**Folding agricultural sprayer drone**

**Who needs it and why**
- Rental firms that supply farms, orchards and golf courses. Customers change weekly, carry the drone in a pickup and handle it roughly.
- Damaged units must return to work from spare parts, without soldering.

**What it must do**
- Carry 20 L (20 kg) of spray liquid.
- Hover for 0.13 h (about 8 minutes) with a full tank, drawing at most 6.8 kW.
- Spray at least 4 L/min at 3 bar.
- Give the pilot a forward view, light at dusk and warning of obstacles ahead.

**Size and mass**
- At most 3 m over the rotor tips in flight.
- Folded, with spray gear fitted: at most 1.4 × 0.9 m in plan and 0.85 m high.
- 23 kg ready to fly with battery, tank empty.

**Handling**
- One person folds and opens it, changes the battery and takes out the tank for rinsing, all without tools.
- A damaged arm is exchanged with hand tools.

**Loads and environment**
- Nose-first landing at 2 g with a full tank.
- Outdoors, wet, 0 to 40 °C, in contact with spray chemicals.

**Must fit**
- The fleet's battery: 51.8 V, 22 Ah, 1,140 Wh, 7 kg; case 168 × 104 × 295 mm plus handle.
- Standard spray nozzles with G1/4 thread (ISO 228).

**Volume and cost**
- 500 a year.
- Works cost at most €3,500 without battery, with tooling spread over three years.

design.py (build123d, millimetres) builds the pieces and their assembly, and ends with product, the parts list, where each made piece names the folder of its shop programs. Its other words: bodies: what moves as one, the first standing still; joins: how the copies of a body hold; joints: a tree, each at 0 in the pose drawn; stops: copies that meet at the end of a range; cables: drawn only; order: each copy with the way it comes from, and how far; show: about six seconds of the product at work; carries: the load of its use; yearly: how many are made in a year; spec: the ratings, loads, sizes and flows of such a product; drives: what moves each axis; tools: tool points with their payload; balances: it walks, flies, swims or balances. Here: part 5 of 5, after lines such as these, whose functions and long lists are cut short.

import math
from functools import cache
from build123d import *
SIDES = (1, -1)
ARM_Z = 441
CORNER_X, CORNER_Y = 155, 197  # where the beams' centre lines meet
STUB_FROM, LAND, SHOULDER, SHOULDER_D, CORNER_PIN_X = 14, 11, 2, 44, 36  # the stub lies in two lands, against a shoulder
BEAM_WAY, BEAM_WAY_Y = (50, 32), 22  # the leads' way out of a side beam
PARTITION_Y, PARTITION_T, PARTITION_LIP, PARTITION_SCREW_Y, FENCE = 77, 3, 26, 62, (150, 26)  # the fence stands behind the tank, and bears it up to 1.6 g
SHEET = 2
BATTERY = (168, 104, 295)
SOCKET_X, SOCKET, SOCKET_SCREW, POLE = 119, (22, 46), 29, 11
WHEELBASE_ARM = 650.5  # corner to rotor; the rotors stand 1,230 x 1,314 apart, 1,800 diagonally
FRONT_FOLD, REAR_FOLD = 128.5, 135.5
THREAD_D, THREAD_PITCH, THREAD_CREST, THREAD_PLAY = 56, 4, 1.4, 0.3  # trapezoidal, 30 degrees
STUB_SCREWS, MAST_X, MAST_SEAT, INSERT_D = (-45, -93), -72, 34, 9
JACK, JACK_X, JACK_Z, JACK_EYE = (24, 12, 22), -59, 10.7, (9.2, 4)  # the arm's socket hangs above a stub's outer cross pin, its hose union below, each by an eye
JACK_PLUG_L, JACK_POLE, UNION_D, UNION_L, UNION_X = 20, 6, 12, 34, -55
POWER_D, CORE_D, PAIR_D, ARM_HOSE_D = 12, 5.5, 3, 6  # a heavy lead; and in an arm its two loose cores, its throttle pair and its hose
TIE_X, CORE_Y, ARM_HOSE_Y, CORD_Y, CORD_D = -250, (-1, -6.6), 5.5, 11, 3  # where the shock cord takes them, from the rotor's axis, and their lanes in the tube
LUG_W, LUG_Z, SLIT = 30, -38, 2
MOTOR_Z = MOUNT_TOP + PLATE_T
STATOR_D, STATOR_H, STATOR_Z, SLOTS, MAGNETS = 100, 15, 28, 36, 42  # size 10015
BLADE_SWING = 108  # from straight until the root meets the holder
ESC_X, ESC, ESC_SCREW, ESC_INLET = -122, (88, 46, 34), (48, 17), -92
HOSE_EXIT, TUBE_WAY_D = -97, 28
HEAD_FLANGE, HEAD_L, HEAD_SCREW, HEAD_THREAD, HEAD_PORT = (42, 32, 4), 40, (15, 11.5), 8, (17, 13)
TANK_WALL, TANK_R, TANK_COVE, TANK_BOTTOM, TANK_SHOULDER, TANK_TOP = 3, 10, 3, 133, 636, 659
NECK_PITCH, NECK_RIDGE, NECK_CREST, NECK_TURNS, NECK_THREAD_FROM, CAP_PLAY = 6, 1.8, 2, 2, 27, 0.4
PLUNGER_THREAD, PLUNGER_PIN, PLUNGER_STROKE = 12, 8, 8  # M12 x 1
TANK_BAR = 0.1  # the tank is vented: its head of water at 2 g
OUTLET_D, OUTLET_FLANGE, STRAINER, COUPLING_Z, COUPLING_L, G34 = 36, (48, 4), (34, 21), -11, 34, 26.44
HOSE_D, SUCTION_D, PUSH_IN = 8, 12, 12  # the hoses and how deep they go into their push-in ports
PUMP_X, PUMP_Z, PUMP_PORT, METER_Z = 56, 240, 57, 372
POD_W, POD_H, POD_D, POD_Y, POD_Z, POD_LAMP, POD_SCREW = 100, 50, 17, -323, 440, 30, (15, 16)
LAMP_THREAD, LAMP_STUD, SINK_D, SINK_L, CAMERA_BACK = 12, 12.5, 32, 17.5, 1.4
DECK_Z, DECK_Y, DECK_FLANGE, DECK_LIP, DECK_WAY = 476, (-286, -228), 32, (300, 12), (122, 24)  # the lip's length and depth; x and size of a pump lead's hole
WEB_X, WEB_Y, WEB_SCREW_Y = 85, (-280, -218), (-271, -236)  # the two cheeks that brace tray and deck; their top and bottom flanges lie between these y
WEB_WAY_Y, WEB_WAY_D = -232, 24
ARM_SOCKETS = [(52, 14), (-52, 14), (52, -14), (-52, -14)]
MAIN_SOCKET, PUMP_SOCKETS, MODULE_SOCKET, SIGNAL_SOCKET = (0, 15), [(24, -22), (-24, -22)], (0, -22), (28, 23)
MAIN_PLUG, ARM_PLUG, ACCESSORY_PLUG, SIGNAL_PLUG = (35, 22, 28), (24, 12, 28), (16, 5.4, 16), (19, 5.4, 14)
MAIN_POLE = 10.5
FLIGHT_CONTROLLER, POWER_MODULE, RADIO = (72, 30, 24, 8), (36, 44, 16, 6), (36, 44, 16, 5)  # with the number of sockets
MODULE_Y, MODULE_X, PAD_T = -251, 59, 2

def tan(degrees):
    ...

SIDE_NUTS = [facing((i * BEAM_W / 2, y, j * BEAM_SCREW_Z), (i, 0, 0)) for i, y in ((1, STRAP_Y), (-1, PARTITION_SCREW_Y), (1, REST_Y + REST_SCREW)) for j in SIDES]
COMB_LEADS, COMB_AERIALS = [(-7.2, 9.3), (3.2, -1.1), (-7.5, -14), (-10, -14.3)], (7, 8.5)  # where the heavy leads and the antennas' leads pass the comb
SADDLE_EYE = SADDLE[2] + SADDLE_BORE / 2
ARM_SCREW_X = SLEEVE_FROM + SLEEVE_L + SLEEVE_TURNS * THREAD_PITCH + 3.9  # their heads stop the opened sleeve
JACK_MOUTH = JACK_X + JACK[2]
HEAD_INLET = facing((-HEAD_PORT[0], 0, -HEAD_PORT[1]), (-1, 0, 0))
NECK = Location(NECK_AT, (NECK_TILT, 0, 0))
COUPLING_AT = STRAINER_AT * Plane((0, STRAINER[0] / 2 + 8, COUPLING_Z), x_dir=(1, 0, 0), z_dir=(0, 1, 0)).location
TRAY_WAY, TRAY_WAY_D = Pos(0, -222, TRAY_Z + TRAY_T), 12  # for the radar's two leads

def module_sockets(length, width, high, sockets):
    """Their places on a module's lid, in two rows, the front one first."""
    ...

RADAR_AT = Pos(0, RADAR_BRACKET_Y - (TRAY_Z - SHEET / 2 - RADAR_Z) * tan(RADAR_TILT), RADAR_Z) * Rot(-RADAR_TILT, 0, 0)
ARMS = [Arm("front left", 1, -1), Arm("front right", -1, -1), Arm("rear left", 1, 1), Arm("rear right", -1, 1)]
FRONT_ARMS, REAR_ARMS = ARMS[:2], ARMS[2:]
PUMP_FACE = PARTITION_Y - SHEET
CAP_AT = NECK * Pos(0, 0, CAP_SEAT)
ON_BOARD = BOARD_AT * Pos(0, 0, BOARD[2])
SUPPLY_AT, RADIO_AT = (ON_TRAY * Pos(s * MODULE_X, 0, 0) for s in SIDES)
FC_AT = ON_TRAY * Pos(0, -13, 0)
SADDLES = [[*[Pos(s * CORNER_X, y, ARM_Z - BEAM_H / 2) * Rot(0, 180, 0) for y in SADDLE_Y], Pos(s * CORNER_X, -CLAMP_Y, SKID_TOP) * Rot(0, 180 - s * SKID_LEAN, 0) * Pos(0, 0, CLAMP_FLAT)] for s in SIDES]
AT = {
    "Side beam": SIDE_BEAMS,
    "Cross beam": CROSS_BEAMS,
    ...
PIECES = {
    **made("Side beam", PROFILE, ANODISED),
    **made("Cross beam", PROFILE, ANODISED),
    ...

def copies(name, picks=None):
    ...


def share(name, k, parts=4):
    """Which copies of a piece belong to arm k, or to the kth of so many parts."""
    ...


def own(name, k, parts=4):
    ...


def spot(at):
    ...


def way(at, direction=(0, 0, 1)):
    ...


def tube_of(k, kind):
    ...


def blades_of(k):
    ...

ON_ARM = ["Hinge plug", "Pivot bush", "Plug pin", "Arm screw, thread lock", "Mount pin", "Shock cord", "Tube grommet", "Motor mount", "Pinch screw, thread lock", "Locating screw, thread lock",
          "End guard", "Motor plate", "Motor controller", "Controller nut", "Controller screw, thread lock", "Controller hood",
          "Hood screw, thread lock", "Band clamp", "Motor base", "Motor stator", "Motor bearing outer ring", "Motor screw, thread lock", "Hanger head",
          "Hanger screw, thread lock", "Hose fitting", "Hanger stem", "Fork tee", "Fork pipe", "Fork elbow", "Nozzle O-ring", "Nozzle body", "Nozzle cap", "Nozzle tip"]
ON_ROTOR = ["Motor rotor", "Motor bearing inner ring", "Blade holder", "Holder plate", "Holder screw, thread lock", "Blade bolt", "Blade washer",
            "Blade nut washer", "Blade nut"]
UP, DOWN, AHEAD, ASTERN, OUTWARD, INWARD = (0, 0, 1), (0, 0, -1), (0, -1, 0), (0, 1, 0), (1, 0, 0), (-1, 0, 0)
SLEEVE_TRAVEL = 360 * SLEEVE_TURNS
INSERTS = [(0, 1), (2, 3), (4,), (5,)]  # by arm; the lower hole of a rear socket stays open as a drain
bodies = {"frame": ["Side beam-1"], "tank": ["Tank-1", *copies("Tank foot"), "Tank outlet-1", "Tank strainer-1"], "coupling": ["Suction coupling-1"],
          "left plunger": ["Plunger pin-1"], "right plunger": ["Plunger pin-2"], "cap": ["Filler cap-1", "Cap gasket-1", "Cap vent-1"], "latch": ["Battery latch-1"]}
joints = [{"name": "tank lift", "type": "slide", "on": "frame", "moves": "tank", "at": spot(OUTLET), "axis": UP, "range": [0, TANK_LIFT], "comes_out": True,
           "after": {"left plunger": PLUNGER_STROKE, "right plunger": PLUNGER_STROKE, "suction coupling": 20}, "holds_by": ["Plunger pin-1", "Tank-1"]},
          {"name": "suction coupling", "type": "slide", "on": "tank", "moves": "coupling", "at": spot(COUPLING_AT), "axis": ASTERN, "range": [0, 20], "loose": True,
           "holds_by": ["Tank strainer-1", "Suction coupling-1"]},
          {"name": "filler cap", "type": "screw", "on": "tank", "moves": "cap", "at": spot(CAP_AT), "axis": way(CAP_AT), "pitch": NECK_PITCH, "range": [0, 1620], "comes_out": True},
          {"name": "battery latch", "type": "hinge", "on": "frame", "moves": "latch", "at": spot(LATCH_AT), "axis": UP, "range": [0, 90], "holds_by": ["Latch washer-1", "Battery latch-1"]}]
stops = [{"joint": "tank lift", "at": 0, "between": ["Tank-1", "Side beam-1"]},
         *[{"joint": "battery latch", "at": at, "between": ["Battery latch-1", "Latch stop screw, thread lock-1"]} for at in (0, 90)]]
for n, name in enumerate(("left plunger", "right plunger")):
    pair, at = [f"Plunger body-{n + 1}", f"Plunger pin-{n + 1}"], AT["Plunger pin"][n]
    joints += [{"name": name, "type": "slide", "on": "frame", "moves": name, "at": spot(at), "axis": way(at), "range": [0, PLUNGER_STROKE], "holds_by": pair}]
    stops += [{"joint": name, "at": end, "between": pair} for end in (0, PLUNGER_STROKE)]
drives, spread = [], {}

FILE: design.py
for k, a in enumerate(ARMS):
    arm, rotor = f"{a.name} arm", f"{a.name} rotor"
    bodies[arm] = [tube_of(k, "arm tube"), *[c for name in ON_ARM for c in own(name, k)],
                   *[f"{name}-{k + 1}" for name in ("Clip bracket", "Arm clip", "Clip bolt", "Clip nut") if a.front]]
    bodies[f"{a.name} sleeve"] = own("Lock sleeve", k) + own("Sleeve O-ring", k)
    bodies[rotor] = [c for name in ON_ROTOR for c in own(name, k)]
    unlocked = {f"{a.name} lock": SLEEVE_TRAVEL}
    if not a.front:
        unlocked = {f"{ARMS[k - 2].name} lock": SLEEVE_TRAVEL, f"{ARMS[k - 2].name} fold": FRONT_FOLD} | unlocked
    joints += [{"name": f"{a.name} fold", "type": "hinge", "on": "frame", "moves": arm, "at": spot(a.pin), "axis": (0, 0, -a.hand), "range": [0, a.fold], "after": unlocked,
                "holds_by": [own("Pivot bush", k)[0], f"Hinge socket-{k + 1}"]},
               {"name": f"{a.name} lock", "type": "screw", "on": arm, "moves": f"{a.name} sleeve", "at": spot(a.root), "axis": way(a.root, OUTWARD), "pitch": THREAD_PITCH,
                "range": [0, SLEEVE_TRAVEL]},
               {"name": rotor, "type": "hinge", "on": arm, "moves": rotor, "at": spot(a.motor), "axis": (0, 0, a.spin)}]
    stops += [{"joint": f"{a.name} fold", "at": a.fold, "between": [f"Hinge plug-{k + 1}", f"Hinge socket-{k + 1}"]},
              {"joint": f"{a.name} fold", "at": 0, "between": [f"{'Arm' if a.front else 'Rest'} clip-{k % 2 + 1}", f"Rear arm tube-{k % 2 + 1}"]}]
    stops += [{"joint": f"{a.name} lock", "at": at, "between": [f"Lock sleeve-{k + 1}", other]}
              for at, other in ((0, f"Hinge plug-{k + 1}"), (SLEEVE_TRAVEL, own("Arm screw, thread lock", k)[0]))]
    drives += [{"joint": rotor, "by": [f"Motor stator-{k + 1}", f"Motor rotor-{k + 1}"], "rated": 5, "peak": 10, "speed": 23400}]  # 3,900 rpm
    for n, (at, turn) in enumerate(zip(a.bolts, a.spread)):
        name = f"{a.name} blade {n + 1}"
        bodies[name], spread[name] = [blades_of(k)[n], own("Blade bush", k)[n]], abs(turn)
        # A blade can also swing a little past folded, until it meets its fellow
        joints += [{"name": name, "type": "hinge", "on": rotor, "moves": name, "at": spot(at), "axis": (0, 0, math.copysign(1, turn)), "range": [0, abs(turn) + BLADE_SWING],
                    "after": unlocked | {f"{a.name} fold": a.fold}, "holds_by": [own("Blade washer", k)[2 * n], blades_of(k)[n]]}]

joins = [[nut, host, "crimp"] for nut, host in zip(copies("Beam rivet nut"), [*["Side beam-1"] * len(SIDE_NUTS), *["Side beam-2"] * len(SIDE_NUTS), *["Cross beam-2"] * 3, "Cross beam-1"])]
# Toughened epoxy fills the play of the tongues and carries the beams' moments, at 2 MPa; the screws hold them while it cures, and keep it from peeling
joins += [[f"Corner block-{k + 1}", beam, "glue"] for k in range(4) for beam in (f"Side beam-{k % 2 + 1}", f"Cross beam-{k // 2 + 1}")]
joins += [[c, "Tank-1", "weld"] for c in copies("Tank foot")]
joins += [[c, "Board deck-1", "press"] for c in copies("Board standoff") + copies("Deck nut")]
BOARD_PARTS = ("Arm plug", "Main plug", "Accessory plug", "Signal plug", "Pump fuse", "Module fuse")
joins += [[c, "Power board-1", "solder"] for name in BOARD_PARTS for c in copies(name)] + [["Board potting-1", "Power board-1", "glue"]]
joins += [["Tank outlet-1", "Tank-1", "weld"], ["Cap vent-1", "Filler cap-1", "snap"], ["Cap gasket-1", "Filler cap-1", "press"]]  # the outlet is spin-welded
joins += [[c, pad_, "glue"] for unit_, pad_ in (("Flight controller-1", "Damping pad-1"), ("Power module-1", "Module pad-1"), ("Radio receiver-1", "Module pad-2"))
          for c in (unit_, "Avionics tray-1")]
joins += [[f"Beam grommet-{n}", f"Side beam-{n}", "snap"] for n in (1, 2)] + [["Tray grommet-1", "Avionics tray-1", "snap"]]
joins += [[c, "Battery floor-1", "glue"] for c in copies("Cradle pad")] + [["Canopy seal-1", "Canopy-1", "glue"], ["Camera pad-1", "Canopy-1", "glue"]]
joins += [[c, host, "glue"] for c, host in zip(copies("Glide strip") + copies("Tank glide") + copies("Fence glide"), ("Pump plate-1", "Partition-1", "Cradle bar-1", "Cross beam-2", *["Cross beam-1"] * 4, *["Partition-1"] * 2))]
joins += [[c, f"Skid-{s + 1}", how] for name, how in (("Skid clamp", "glue"), ("Skid plug", "press")) for s in (0, 1) for c in own(name, s, 2)]
joins += [["Battery plug-1", "Battery socket-1", "press"]]  # sprung contacts, pulled apart by hand
for s in (0, 1):
    n = s + 1
    joins += [[c, f"Tray cheek-{n}", "press"] for c in own("Cheek nut", s, 2)] + [[f"Cheek grommet-{n}", f"Tray cheek-{n}", "snap"], [f"Deck grommet-{n}", "Board deck-1", "snap"]]
    joins += [[f"Edge guard-{n}", f"Corner block-{n}", "glue"], [f"Lead comb-{n}", f"Corner block-{n}", "press"]]
    joins += [[c, host, "glue"] for c, host in zip(own("Cable saddle", s, 2), (f"Side beam-{n}", f"Side beam-{n}", f"Skid clamp-{2 * s + 1}"))]
# Two bonded spares make an arm: the stub with its socket, and the tube with its plug. All else on it is clamped, pinned or screwed
for k, a in enumerate(ARMS):
    n, stub, tube = k + 1, tube_of(k, "stub"), tube_of(k, "arm tube")
    joins += [[stub, f"Hinge socket-{n}", "glue"], [f"Corner block-{n}", stub, "clamp"], [f"Corner grommet-{n}", f"Corner block-{n}", "snap"]]
    joins += [[tube, f"Hinge plug-{n}", "glue"], [f"Motor mount-{n}", tube, "clamp"], [f"Band clamp-{n}", tube, "clamp"]]
    joins += [[f"{name}-{n}", own(pin, k)[0], "linked"] for name, pin in (("Root socket", "Stub pin"), ("Hose union", "Stub pin"), ("Shock cord", "Mount pin"))]
    joins += [[f"Root plug-{n}", f"Root socket-{n}", "press"]]  # sprung contacts; its latch is left out
    joins += [[bush, blade_, "press"] for bush, blade_ in zip(own("Blade bush", k), blades_of(k))]
    joins += [[c, f"{host}-{n}", "press"] for name, host in (("Pivot bush", "Hinge plug"), ("Controller nut", "Motor plate")) for c in own(name, k)]
    joins += [[c, f"Hinge socket-{n}", "press"] for c in copies("Mast insert", INSERTS[k])]  # knurled, and melted in
    joins += [[c, tube, "snap"] for c in own("Tube grommet", k)]
    joins += [[f"Hanger stem-{n}", c, "glue"] for c in (f"Hanger head-{n}", f"Fork tee-{n}")]
    joins += [[pipe, c, "glue"] for pipe, elbow in zip(own("Fork pipe", k), own("Fork elbow", k)) for c in (f"Fork tee-{n}", elbow)]


# Order of assembly. The frame's leads and hoses are drawn in as its beams are joined, and end in the four stubs; an arm's are drawn in on the bench, before its cross pins,
# and are plugged in at its root once it hangs. The canopy comes after the arms. The steps leave leads and hoses out

def put(what, source=None, travel=40):
    step = {"put": [what] if isinstance(what, str) else what}
    return [step | {"from": list(source), "travel": travel} if source else step]


def fit(name, picks=None, travel=30, axis=UP):
    """Steps that bring copies in along their own axis, those that come the same way together."""
    ways = {}
    for n in range(len(AT[name])) if picks is None else picks:
        ways.setdefault(tuple(way(AT[name][n], axis)), []).append(f"{name}-{n + 1}")
    return [step for source, names in ways.items() for step in put(names, source, travel)]


def aside(name, steps, source, travel):
    return [{"group": name, "steps": [step for part in steps for step in part]}, *put("@" + name, source, travel)]


def corner_steps(k):
    back = Vector(way(ARMS[k].corner, INWARD))
    guard = [[{"put": [f"Edge guard-{k + 1}"], "path": [way(AT["Edge guard"][k], (-2, 0, -2)), way(AT["Edge guard"][k], (-14, 0, 0)), [0, 0, 30]]}]] if ARMS[k].front else []
    return [put(f"Corner block-{k + 1}"), [{"put": [f"Corner grommet-{k + 1}"], "path": [list(back * 6), [0, 0, 60]]}], *guard]


def frame_end(e):
    nuts = range(2 * len(SIDE_NUTS), len(AT["Beam rivet nut"]))
    corners = [aside(f"corner {k + 1}", corner_steps(k), way_in, 40) for k, way_in in ((2 * e, OUTWARD), (2 * e + 1, INWARD))]
    return [put(f"Cross beam-{e + 1}"), fit("Beam rivet nut", nuts[:-1] if e else nuts[-1:]), *corners,
            fit("Cross beam screw, thread lock", share("Cross beam screw, thread lock", e, 2))]


def arm_steps(k):
    a, n = ARMS[k], k + 1
    out, back, length = way(a.axis, OUTWARD), way(a.axis, INWARD), WHEELBASE_ARM - a.pivot

    def mine(name, travel=30, axis=UP):
        return fit(name, share(name, k), travel, axis)

    plate = [put(f"Motor plate-{n}"), mine("Controller nut")]
    motor = [c for name in ("Motor base", "Motor stator", "Motor rotor", "Motor bearing outer ring", "Motor bearing inner ring") for c in own(name, k)]
    nozzles = [put([own(name, k)[j] for name in ("Nozzle body", "Nozzle cap", "Nozzle tip")], DOWN) for j in (0, 1)]
    elbows = [put(own("Fork elbow", k)[j], way(AT["Fork pipe"][2 * k + j])) for j in (0, 1)]
    hanger = [put(f"Fork tee-{n}"), mine("Fork pipe"), *elbows, mine("Nozzle O-ring", axis=DOWN), *nozzles, mine("Hanger stem"), mine("Hanger head"), mine("Hose fitting")]
    # The plug is bonded into the bare tube, wiped clean and cured; only then does the sleeve come, over the tube's far end
    hinge = aside(f"hinge {n}", [put(f"Hinge plug-{n}"), mine("Pivot bush")], back, 80)
    sleeve = aside(f"sleeve {n}", [put(f"Lock sleeve-{n}"), mine("Sleeve O-ring")], None, 0)
    sleeve[-1] |= {"path": [list(Vector(out) * travel) for travel in (15 * THREAD_PITCH, length)], "lead": THREAD_PITCH, "at": spot(a.root)}
    clip = [put(f"Clip bracket-{n}"), fit("Arm clip", [k]), fit("Clip bolt", [k], 70), fit("Clip nut", [k])] if a.front else []
    pins = share("Mount pin", k)
    return [put(tube_of(k, "arm tube")), hinge, mine("Plug pin", 60), sleeve, mine("Arm screw, thread lock"), put(f"Motor mount-{n}", out, 120),
            mine("Tube grommet"), fit("Mount pin", pins[:1], 70), [{"put": [f"Shock cord-{n}"], "in_place": "tied"}], put(f"End guard-{n}", out), fit("Mount pin", pins[1:], 70),
            mine("Pinch screw, thread lock", 40), aside(f"clip {n}", clip, way(a.axis * a.over, ASTERN), 30) if clip else [], mine("Locating screw, thread lock"),
            aside(f"motor plate {n}", plate, UP, 60), put(motor, UP, 40), mine("Motor screw, thread lock"),
            mine("Motor controller", 60), mine("Controller screw, thread lock"), mine("Controller hood", 70), mine("Hood screw, thread lock"),
            [{"put": [f"Band clamp-{n}"], "in_place": "opened"}], aside(f"hanger {n}", hanger, DOWN, 40), mine("Hanger screw, thread lock")]


order = [step for part in frame_end(0) for step in part]
for s in (0, 1):
    order += aside(f"side beam {s + 1}", [put(f"Side beam-{s + 1}"), fit("Beam rivet nut", range(s * len(SIDE_NUTS), (s + 1) * len(SIDE_NUTS))), fit("Beam grommet", [s])], ASTERN, 40)
order += aside("rear end", frame_end(1), ASTERN, 40) + fit("Side beam screw, thread lock")
for s in (0, 1):
    pair = (2 * s, 2 * s + 1)
    skid = [put(f"Skid-{s + 1}"), put(f"Skid clamp-{2 * s + 1}", ASTERN, 70), put(f"Skid clamp-{2 * s + 2}", AHEAD, 70), fit("Skid bolt", pair, 50), fit("Skid nut", pair),
            fit("Skid plug", pair)]
    order += aside(f"skid {s + 1}", skid, DOWN, 90)
order += fit("Lead comb") + fit("Skid clamp screw, thread lock") + fit("Cable saddle") + put(copies("Battery rail", (2, 3)), AHEAD) + fit("Rail screw, thread lock") + put("Partition-1", UP, 80) + fit("Partition screw, thread lock")
order += put(copies("Battery rail", (0, 1)), ASTERN, 20) + fit("Partition bolt") + fit("Rail nut", range(4))
order += put("Battery floor-1", DOWN, 50) + fit("Floor bolt") + fit("Floor nut") + fit("Cradle pad")
order += aside("pumps", [put("Pump plate-1"), put(copies("Pump") + ["Flow meter-1"], AHEAD), fit("Pump screw, thread lock")], AHEAD, 40)
order += fit("Rail bolt", range(4)) + fit("Rail nut", range(4, 8))
order += put("Cradle bar-1", ASTERN) + fit("Rail bolt", (4, 5)) + fit("Rail nut", (8, 9)) + fit("Glide strip") + fit("Tank glide") + fit("Fence glide")
order += put("Battery socket-1", ASTERN, 20) + fit("Socket screw, thread lock") + fit("Key spacer") + fit("Key screw, thread lock") + fit("Latch stop screw, thread lock")
for s in (0, 1):
    plunger = put([f"Plunger body-{s + 1}", f"Plunger pin-{s + 1}"], way(AT["Plunger pin"][s]))
    rest = [put(f"Arm rest-{s + 1}"), fit("Rest clip", [s]), fit("Rest bolt", [s], 70), fit("Rest nut", [s])]
    order += aside(f"strap {s + 1}", [put(f"Tank strap-{s + 1}"), plunger], (SIDES[s], 0, 0), 40) + aside(f"rest {s + 1}", rest, (SIDES[s], 0, 0), 40)
order += fit("Strap screw, thread lock") + fit("Rest screw, thread lock")
order += fit("Stub root", travel=20) + fit("Root screw, thread lock", travel=55)
for k, a in enumerate(ARMS):
    masts = [fit("Mast insert", INSERTS[k]), *([fit("Satellite antenna", [k]), fit("Whip antenna", [k])] if a.front else [fit("Blanking plug", [k - 2])])]
    pins, screws = share("Stub pin", k), share("Stub screw, thread lock", k)
    out = way(a.stub, OUTWARD)
    stub = [put(tube_of(k, "stub")), put(f"Hinge socket-{k + 1}", out, 90), fit("Stub pin", pins[1:2], 70), fit("Stub screw, thread lock", screws[2:4]), *masts]
    order += aside(f"stub {k + 1}", stub, out, 100) + fit("Stub pin", pins[2:], 70) + fit("Stub screw, thread lock", screws[4:])
    order += fit("Corner pinch screw, thread lock", share("Corner pinch screw, thread lock", k), 55)
    order += put(f"Root socket-{k + 1}", out, 120) + put(f"Hose union-{k + 1}", out, 120) + fit("Stub pin", pins[:1], 70) + fit("Stub screw, thread lock", screws[:2])
radar = [put("Radar bracket-1"), put("Radar-1", way(RADAR_AT, AHEAD)), put("Radar stay-1", way(RADAR_AT, ASTERN)), fit("Radar screw, nylon patch")]
cheeks = [aside(f"cheek {s + 1}", [put(f"Tray cheek-{s + 1}"), fit("Cheek nut", share("Cheek nut", s, 2), 10), fit("Cheek grommet", [s])], UP, 80) for s in (0, 1)]
order += aside("avionics", [put("Avionics tray-1"), fit("Tray grommet"), *cheeks, fit("Cheek screw, thread lock"), aside("radar", radar, DOWN, 20), fit("Bracket bolt"), fit("Bracket nut"),
                            fit("Damping pad"), fit("Module pad"), fit("Flight controller"), fit("Power module"), fit("Radio receiver")], AHEAD, 60)
order += fit("Tray screw, thread lock") + fit("Stay screw, thread lock")
board = [put("Power board-1"), *[fit(name) for name in BOARD_PARTS], [{"put": ["Board potting-1"], "in_place": "poured"}]]
order += aside("deck", [put("Board deck-1"), fit("Board standoff", axis=DOWN), fit("Deck nut"), fit("Deck grommet"), aside("board", board, UP, 40), fit("Board screw, thread lock")], UP, 60)
order += fit("Deck screw, thread lock")
order += aside("tank", [put("Tank-1"), fit("Tank outlet", axis=DOWN), fit("Tank foot", axis=DOWN), fit("Tank strainer", travel=40, axis=DOWN)], UP, 450)
order[-1] |= {"aside": {f"Plunger pin-{n + 1}": [s * PLUNGER_STROKE, 0, 0] for n, s in enumerate(SIDES)}}
order += fit("Suction coupling", travel=20) + aside("cap", [put("Filler cap-1"), fit("Cap gasket", axis=DOWN), fit("Cap vent")], way(CAP_AT), 40)
order[-1] |= {"lead": NECK_PITCH, "at": spot(CAP_AT)}
for k in (2, 3, 0, 1):
    a = ARMS[k]
    order += aside(f"arm {k + 1}", arm_steps(k), (a.side, 0, 0), 120)
    order += fit("Ear washer", [2 * k]) + fit("Pivot bolt", [k], 70) + fit("Ear washer", [2 * k + 1]) + fit("Pivot spring", [k]) + fit("Pivot nut", [k])
    order += put(f"Root plug-{k + 1}", way(a.stub, OUTWARD), 20)
pod = [put("Camera pod-1"), fit("Camera", axis=DOWN), fit("Lamp", axis=DOWN)]
order += aside("canopy", [put("Canopy-1"), put("Canopy seal-1", ASTERN, 20), fit("Camera pad"), aside("pod", pod, AHEAD, 30), fit("Pod screw"), fit("Lamp heat sink")], AHEAD, 160)
order += fit("Canopy screw, nylon patch")
for k in range(4):
    washers = share("Blade washer", k)
    propeller = [put(f"Blade holder-{k + 1}"), fit("Blade washer", washers[::2]), put(blades_of(k)[k > 1], UP, 60), put(blades_of(k)[k < 2], UP, 60),
                 fit("Blade bush", share("Blade bush", k)), fit("Blade washer", washers[1::2]), fit("Holder plate", [k]), fit("Blade bolt", share("Blade bolt", k), 40),
                 fit("Blade nut washer", share("Blade nut", k), axis=DOWN), fit("Blade nut", share("Blade nut", k))]
    order += aside(f"propeller {k + 1}", propeller, UP, 60) + fit("Holder screw, thread lock", share("Holder screw, thread lock", k), 45)
order += fit("Battery", travel=340) + fit("Battery plug", travel=20)
order += fit("Latch washer") + put("Battery latch-1", ASTERN) + fit("Latch screw")


# Cables and hoses

def lead(d, finish, *stretches):
    """A cable along straight runs, each stretch a body and its corners, rounded to a little over three diameters."""
    corners = [(body, Vector(p)) for body, points in stretches for p in points]
    ways = [(b[1] - a[1]).normalized() for a, b in zip(corners, corners[1:])]
    through = [(corners[0][0], corners[0][1], ways[0])]
    for (body, p), before, after in zip(corners[1:], ways, ways[1:]):
        reach = 3.1 * d * tan(before.get_angle(after) / 2)
        through += [(body, p - before * reach, before), (body, p + after * reach, after)] if reach > 0.1 else [(body, p, before)]
    through.append((corners[-1][0], corners[-1][1], ways[-1]))
    return {"d": d, "finish": finish, "through": [[body, [round(v, 1) for v in p], [round(v, 3) for v in w]] for body, p, w in through]}


def wire(d, *corners):
    return lead(d, BLACK_LEAD, ("frame", corners))


def on(at, *points):
    return [(at * Pos(p)).position for p in points]


def at_level(z, *plan):
    return [(x, y, z) for x, y in plan]


def rise(socket, z):
    return [socket, (socket.X, socket.Y, z)]


def plug_top(place, plug):
    return on(ON_BOARD, (*place, plug[2]))[0]


def in_corner(a, *points):
    """In a corner's own axes, with y toward the side beam."""
    return on(a.corner, *[(x, a.hand * y, z) for x, y, z in points])


def into_the_stub(a, z, end):
    """Over or under the cross pins to the root's socket or union."""
    return on(a.stub, (STUB_SCREWS[1] - 10, 0, z), (end, 0, z))


def along_the_arm(a, d, finish, start, mouth_z, y, pin_z, tie_z, *onward):
    """From the root's plug or union, round the pivot, through the plug's mouth on the pivot's side, past its cross pin and through the shock cord's tie; onward is from the rotor's axis."""
    lane = a.hand * FOLD_LANE
    root = lead(d, finish, ("frame", on(a.stub, start, (FOLD_ENDS[0], *start[1:]))))
    arm = lead(d, finish, (f"{a.name} arm", [*on(a.root, (FOLD_ENDS[1], lane, mouth_z), (20, lane, mouth_z), (60, y, mouth_z), (ARM_SCREW_X - 20, y, pin_z), (ARM_SCREW_X + 9, y, pin_z)),
                                             *on(a.axis, (TIE_X - 8, y, tie_z), (TIE_X + 8, y, tie_z), *onward)]))
    return root | {"through": root["through"] + arm["through"]}


def rolling_loop(y, z):
    """Under the motor: out along the level z, round, and back along the opposite one."""
    return [(LOOP_X + abs(z), y, z), (LOOP_X + abs(z), y, -z)]


def under_the_beam(s, out, up):
    """Forward along the tank bay through its three saddles, so far out and up from their middles."""
    rear, middle, front = [on(at, (0, 0, SADDLE_EYE))[0] + (s * out, 0, up) for at in SADDLES[s < 0]]
    return [rear + (0, 6, 0), middle - (0, 14, 0), front + (0, 34, 0), front - (0, 14, 0)]


def down_the_shaft(s, n, z):
    """The upper (0) or lower (1) lead of a pair, from the level z down a front corner's shaft and aft into the side beam."""
    return [(s * SHAFT_X, SHAFT_Y[n], z), (s * SHAFT_X, SHAFT_Y[n], BEAM_LEVELS[n]), (s * CORNER_X, 60 - CORNER_Y, BEAM_LEVELS[n])]


def through_the_cheek(socket, z, s, n):
    """From a module at the level z to the nth lane in a cheek's grommet, and out through it."""
    y, level = WEB_WAY_Y + WEB_LANES[n][0], ARM_Z + WEB_LANES[n][1]
    inside = [*rise(socket, z), (s * 50, y, z), (s * (WEB_X - 8), y, level)] if s * socket.X < 40 else [*rise(socket, level), (s * (WEB_X - 3), y, level)]
    return [*inside, (s * (WEB_X + 10), y, level)]


def to_riser(socket, z, s, n):
    """From a module through a cheek, and up behind the deck to the top of the corner."""
    x, top = s * RISERS[n][0], RISERS[n][1]
    return [*through_the_cheek(socket, z, s, n), (x, LANE_Y, ARM_Z + WEB_LANES[n][1]), (x, LANE_Y, top)]


BLACK_LEAD, RED_LEAD, HOSE = "black rubber", "#b81818 plastic", "#242426 plastic"
FOLD_LANE, FOLD_ENDS, LOOP_X = 8.5, (-15, -4), -35  # where cores and hose pass the plug's mouth, where their bend begins and ends, and the middle of their loops
SHAFT_X, SHAFT_Y, BEAM_LEVELS, ARM_LEAD_AT = CORNER_X + 1.5, (9.5 - CORNER_Y, -3 - CORNER_Y), (ARM_Z + 1.5, ARM_Z - 11), (-12, -14.5)  # the three heavy leads in a front corner
LANE_Y, RISERS, WEB_LANES, REAR_HOSE = -221, ((111, 499), (116, 492), (121, 486)), ((3, 4), (3, 0), (-2, 4)), (134, 362)  # the small leads' ways, and a rear hose's x and z
FC_SOCKETS, SUPPLY_SOCKETS, RADIO_SOCKETS = (on(at * Pos(0, 0, PAD_T + 4), *module_sockets(*size)) for at, size in ((FC_AT, FLIGHT_CONTROLLER), (SUPPLY_AT, POWER_MODULE), (RADIO_AT, RADIO)))

# Rails: 51.8 V (58.8 full) from the 22 Ah 20C battery, 139 A in loaded hover and 350 A at most, through its anti-spark plug (the isolator) and 35 mm2 leads to the power board.
# The battery's own protection measures current, charge and temperature, and sends them to the flight controller by its data lead.
# From the board: 51.8 V, 33 A to each motor controller, which is set to 85 A at most, by one sleeved lead (a 10 AWG pair and the throttle pair) to the socket in its stub,
# and from the plug there by the controller's own loose cores; 51.8 V, 3 A, fused, to each pump, with its speed pair; 51.8 V, 1 A, fused, to the power module.
# Each controller feeds its motor by three 12 AWG phases and finds the rotor angle without a sensor.
# From the power module, each by a socket of its own: 5 V to the flight controller, which feeds the flow meter and the satellite antennas; 12 V to the radar and to the radio,
# which feeds the camera; 12 V, switched, to each lamp.
# The flight controller's throttle and pump outputs reach the board by one signal lead. The transmitter disarms the motors: there is no stop button, brake or fan.
# An arm that opens frees 60 mm of cores and hose. The shock cord draws them into the tube, so that they stay taut in the closing joint, and each runs into a loop of three diameters' radius
# under the motor, which rolls 30 mm outward; it has room to roll 55.
cables = []
for k, a in enumerate(ARMS):
    s, arm, plug = a.side, f"{a.name} arm", plug_top(ARM_SOCKETS[k], ARM_PLUG)
    if a.front:
        shaft = in_corner(a, (*ARM_LEAD_AT, 0))[0]
        start = [*rise(plug, 553), *at_level(553, (s * 100, -229), (shaft.X, shaft.Y)), *in_corner(a, (*ARM_LEAD_AT, 4), (CORNER_PIN_X + 8, -4, JACK_Z - 0.7))]
    elif s > 0:  # along the right beam too, and across behind the battery
        start = [*rise(plug, 566), (-60, -274, 566), (-126, -254, 556), *down_the_shaft(-1, 1, 556), (-CORNER_X - 1, CORNER_Y + 1, BEAM_LEVELS[1]), (-60, CORNER_Y, BEAM_LEVELS[1]),
                 *at_level(ARM_Z + JACK_Z, (60, CORNER_Y), (CORNER_X, CORNER_Y))]
    else:
        start = [*rise(plug, 553), (-106, -238, 565), *down_the_shaft(-1, 0, 567), (-CORNER_X, 60, BEAM_LEVELS[0]), *at_level(ARM_Z + JACK_Z, (-CORNER_X, 130), (-CORNER_X, CORNER_Y))]
    cables += [wire(POWER_D, *start, *into_the_stub(a, JACK_Z, JACK_X))]
    tail = JACK_MOUTH + JACK_PLUG_L
    for d, finish, pole, mouth_z, y, lift in ((CORE_D, RED_LEAD, -JACK_POLE, 6.6, CORE_Y[1], 0), (CORE_D, BLACK_LEAD, JACK_POLE, 1, CORE_Y[0], 0), (PAIR_D, BLACK_LEAD, 0, JACK_Z, sum(CORE_Y) / 2, 3.6)):
        z, x = 17.2 - lift, ESC_INLET - 7 - lift
        cables += [along_the_arm(a, d, finish, (tail, a.hand * pole, JACK_Z), mouth_z, y, 6.5 + lift, lift, (TIE_X + 90, y, -z), *rolling_loop(y, -z), (x, y, z), (x, y, MOTOR_Z + 2))]
    cables += [lead(4, BLACK_LEAD, (arm, on(a.motor, (ESC_X + ESC[0] / 2, y, 11), (-42, y, 11), (-42, y, STATOR_Z - 3)))) for y in (-9, 0, 9)]
    y, shaft = PUMP_FACE - (38 if a.front else 18), in_corner(a, (-11, -16, 0))[0]
    if a.front:
        run = under_the_beam(s, -2.8, 0)
        run = [(run[0].X, y, run[0].Z), *run[1:], (shaft.X, shaft.Y, run[-1].Z)]
    else:
        run = at_level(REAR_HOSE[1], (s * REAR_HOSE[0], y), (s * REAR_HOSE[0], shaft.Y))
    cables += [lead(HOSE_D, HOSE, ("frame", [*at_level(METER_Z, (s * 26, y), (s * 50, y)), *run, *in_corner(a, (-11, -16, -JACK_Z), (CORNER_PIN_X, -2, -JACK_Z)),
                                             *into_the_stub(a, -JACK_Z, UNION_X + PUSH_IN)]))]
    y, z, x, inlet = ARM_HOSE_Y, 18.7, HOSE_EXIT - 8, LUG_Z - HEAD_PORT[1]
    cables += [along_the_arm(a, ARM_HOSE_D, HOSE, (UNION_X + UNION_L - PUSH_IN, 0, -JACK_Z), -5, y, -6.5, 0, (TIE_X + 60, y, 10), (-88, y, 10), (-62, y, z), *rolling_loop(y, z),
                             (x, y, -z), (x, y, -3 * z), (-76, y, -3 * z), (-46, 0, inlet), (-HEAD_PORT[0] - 6, 0, inlet))]
for n, (finish, z) in enumerate(((RED_LEAD, 565), (BLACK_LEAD, 580))):
    pole, y = ARM_Z + POLE * SIDES[n], 155 + 14 * n
    cables += [lead(POWER_D, finish, ("frame", [*at_level(530, (BATTERY[0] / 2 - 3, y), (SOCKET_X, y)), *at_level(pole, (SOCKET_X, y), (SOCKET_X, PARTITION_Y + 40))])),
               lead(POWER_D, finish, ("frame", [*rise(plug_top((SIDES[n] * MAIN_POLE, MAIN_SOCKET[1]), MAIN_PLUG), z), (108 + 8 * n, -236 - 18 * n, 565 + 5 * n), *down_the_shaft(1, n, 565 - 10 * n),
                                                (CORNER_X, BEAM_WAY_Y - 1, ARM_Z + SIDES[n] * POWER_D / 2), *at_level(pole, (SOCKET_X, 46), (SOCKET_X, PARTITION_Y - 10))]))]
groove = (CORNER_X - 6, sum(SHAFT_Y) / 2, sum(BEAM_LEVELS) / 2)  # the battery's data lead lies between the two
cables += [wire(3.5, *at_level(500, (BATTERY[0] / 2, 135), (SOCKET_X - 8, 135)), *at_level(ARM_Z, (SOCKET_X - 8, 135), (SOCKET_X - 8, PARTITION_Y + 40))),
           wire(3.5, *to_riser(FC_SOCKETS[6], 462, 1, 2), *at_level(RISERS[2][1], (143, -210), groove[:2]), (*groove[:2], groove[2] + 17), (groove[0], groove[1] + 17, groove[2] + 4),
                (groove[0], groove[1] + 40, groove[2]), (groove[0] + 0.5, -20, ARM_Z), (groove[0] + 0.5, 8, ARM_Z), *at_level(ARM_Z, (SOCKET_X - 8, 40), (SOCKET_X - 8, PARTITION_Y - 10)))]
for s, socket in zip(SIDES, PUMP_SOCKETS):
    x, port, outlet = s * PUMP_X, on(COUPLING_AT, (s * 10, 0, COUPLING_L - PUSH_IN))[0], PUMP_FACE - PUMP_PORT
    run, hole = under_the_beam(s, 4, 1.5)[::-1], (s * DECK_WAY[0], sum(DECK_Y) / 2)
    cables += [wire(5, *rise(plug_top(socket, ACCESSORY_PLUG), 519), *at_level(519, (s * 80, -286), hole), (*hole, run[0].Z), *run[:-1], (run[-1].X, 47, run[-1].Z),
                    *at_level(354, (s * 100, 47), (x, 47)), (x, 47, PUMP_Z + 85)),
               lead(SUCTION_D, "clear", ("coupling", [port, port + (0, 27, 0)]), ("frame", [(x, PUMP_FACE - 33, port.Z), (x, PUMP_FACE - 33, PUMP_Z - 14 + PUSH_IN)])),
               lead(HOSE_D, HOSE, ("frame", [(x, outlet, PUMP_Z + 46 - PUSH_IN), (x, outlet, 310), (s * 16, PUMP_FACE - 40, 326), (s * 16, PUMP_FACE - 40, METER_Z - 23 + PUSH_IN)]))]
run, out = under_the_beam(-1, 2.2, -4.3)[::-1], through_the_cheek(FC_SOCKETS[1], 452, -1, 2)
cables += [wire(3.5, *out, *[(-114, out[-1][1], z) for z in (out[-1][2], run[0].Z)], *run, (run[-1].X, 20, run[-1].Z), *at_level(348, (run[-1].X, 60), (0, 60)), (0, 60, METER_Z - 13))]
for a, *sockets in zip(FRONT_ARMS, (FC_SOCKETS[7], FC_SOCKETS[4]), (RADIO_SOCKETS[0], RADIO_SOCKETS[3])):
    for n, (socket, up, y) in enumerate(zip(sockets, SIDES, (9.5, 7))):
        top = RISERS[n][1] - ARM_Z
        cables += [wire(2.5, *to_riser(socket, 472 - 5 * n, a.side, n), *in_corner(a, (13, -7, top), (COMB_AERIALS[0], y, top), (COMB_AERIALS[0], y, up * 15)),
                        *on(a.stub, (STUB_SCREWS[1] - 30, 0, up * 18.2), (MAST_X, 0, up * 18.2), (MAST_X, 0, up * 26)))]
for x, socket, z in ((POD_LAMP, SUPPLY_SOCKETS[1], 459), (-POD_LAMP, SUPPLY_SOCKETS[2], 461.5), (0, RADIO_SOCKETS[1], 459)):
    cables += [wire(3, *at_level(POD_Z, (x, POD_Y + (LAMP_STUD if x else -CAMERA_BACK)), (x, -290)), (x, -290, z), *rise(socket, z)[::-1])]
for start, end, z in ((SUPPLY_SOCKETS[0], FC_SOCKETS[3], 446), (RADIO_SOCKETS[2], FC_SOCKETS[0], 446), (SUPPLY_SOCKETS[4], RADIO_SOCKETS[4], 456)):
    cables += [wire(3, *rise(start, z), *rise(end, z)[::-1])]
for plug, x, socket, z in ((plug_top(MODULE_SOCKET, ACCESSORY_PLUG), 0, SUPPLY_SOCKETS[5], 459), (plug_top(SIGNAL_SOCKET, SIGNAL_PLUG), 16, FC_SOCKETS[2], 452)):
    cables += [wire(4, *rise(plug, 528), (x, -303, 528), (x, -303, z), *rise(socket, z)[::-1])]
for x, socket, z in ((2, SUPPLY_SOCKETS[3], 440), (-2, FC_SOCKETS[5], 450)):
    y = TRAY_WAY.position.Y
    cables += [wire(3, *on(RADAR_AT, (x, -SHEET / 2, 14), (x, 10, 14)), (x, y - 22, 366), (x, y, 390), (x, y, z), *rise(socket, z)[::-1])]

locks = [f"{a.name} lock" for a in ARMS]
product = {
    "name": "Folding agricultural sprayer drone (quadcopter), 20 L",
    "yearly": 500,
    "pieces": PIECES,
    "bodies": bodies,
    "joins": joins,
    "joints": joints,
    "stops": stops,
    "drives": drives,
    "balances": True,
    "tools": [{"on": "Tank-1", "at": [0, -80, TANK_BOTTOM], "payload_kg": 20}],
    "carries": [{"on": ["Tank-1"], "newtons": 200}],
    "cables": cables,
    "order": order,
    "show": [{"move": dict.fromkeys(locks, SLEEVE_TRAVEL), "seconds": 0.8},
             {"move": {f"{a.name} fold": a.fold for a in FRONT_ARMS}, "seconds": 1.2},
             {"move": {f"{a.name} fold": a.fold for a in REAR_ARMS}, "seconds": 1.2},
             {"move": dict.fromkeys(locks, 0), "seconds": 0.8},
             {"move": spread, "seconds": 1},
             {"move": {f"{a.name} rotor": 1440 for a in ARMS}, "seconds": 3, "steady": True}],
    "spec": {"grams": 23000, "volts": 51.8, "watts": 6800, "run_hours": 0.13, "use": "vehicle, outdoor, wet", "celsius": [0, 40], "rpm": 2700,
             "loads": [{"in": "Tank-1", "bar": TANK_BAR}],
             "flows": [{"of": "water", "bar": TANK_BAR, "in": spot(NECK), "out": spot(COUPLING_AT * Pos(10, 0, COUPLING_L - 4)), "bore": 8},
                       {"of": "water", "bar": 3, "in": spot(ARMS[0].head * HEAD_INLET * Pos(0, 0, 10)), "out": spot(AT["Nozzle tip"][0] * Pos(0, 0, 2)), "bore": 5}]},
}
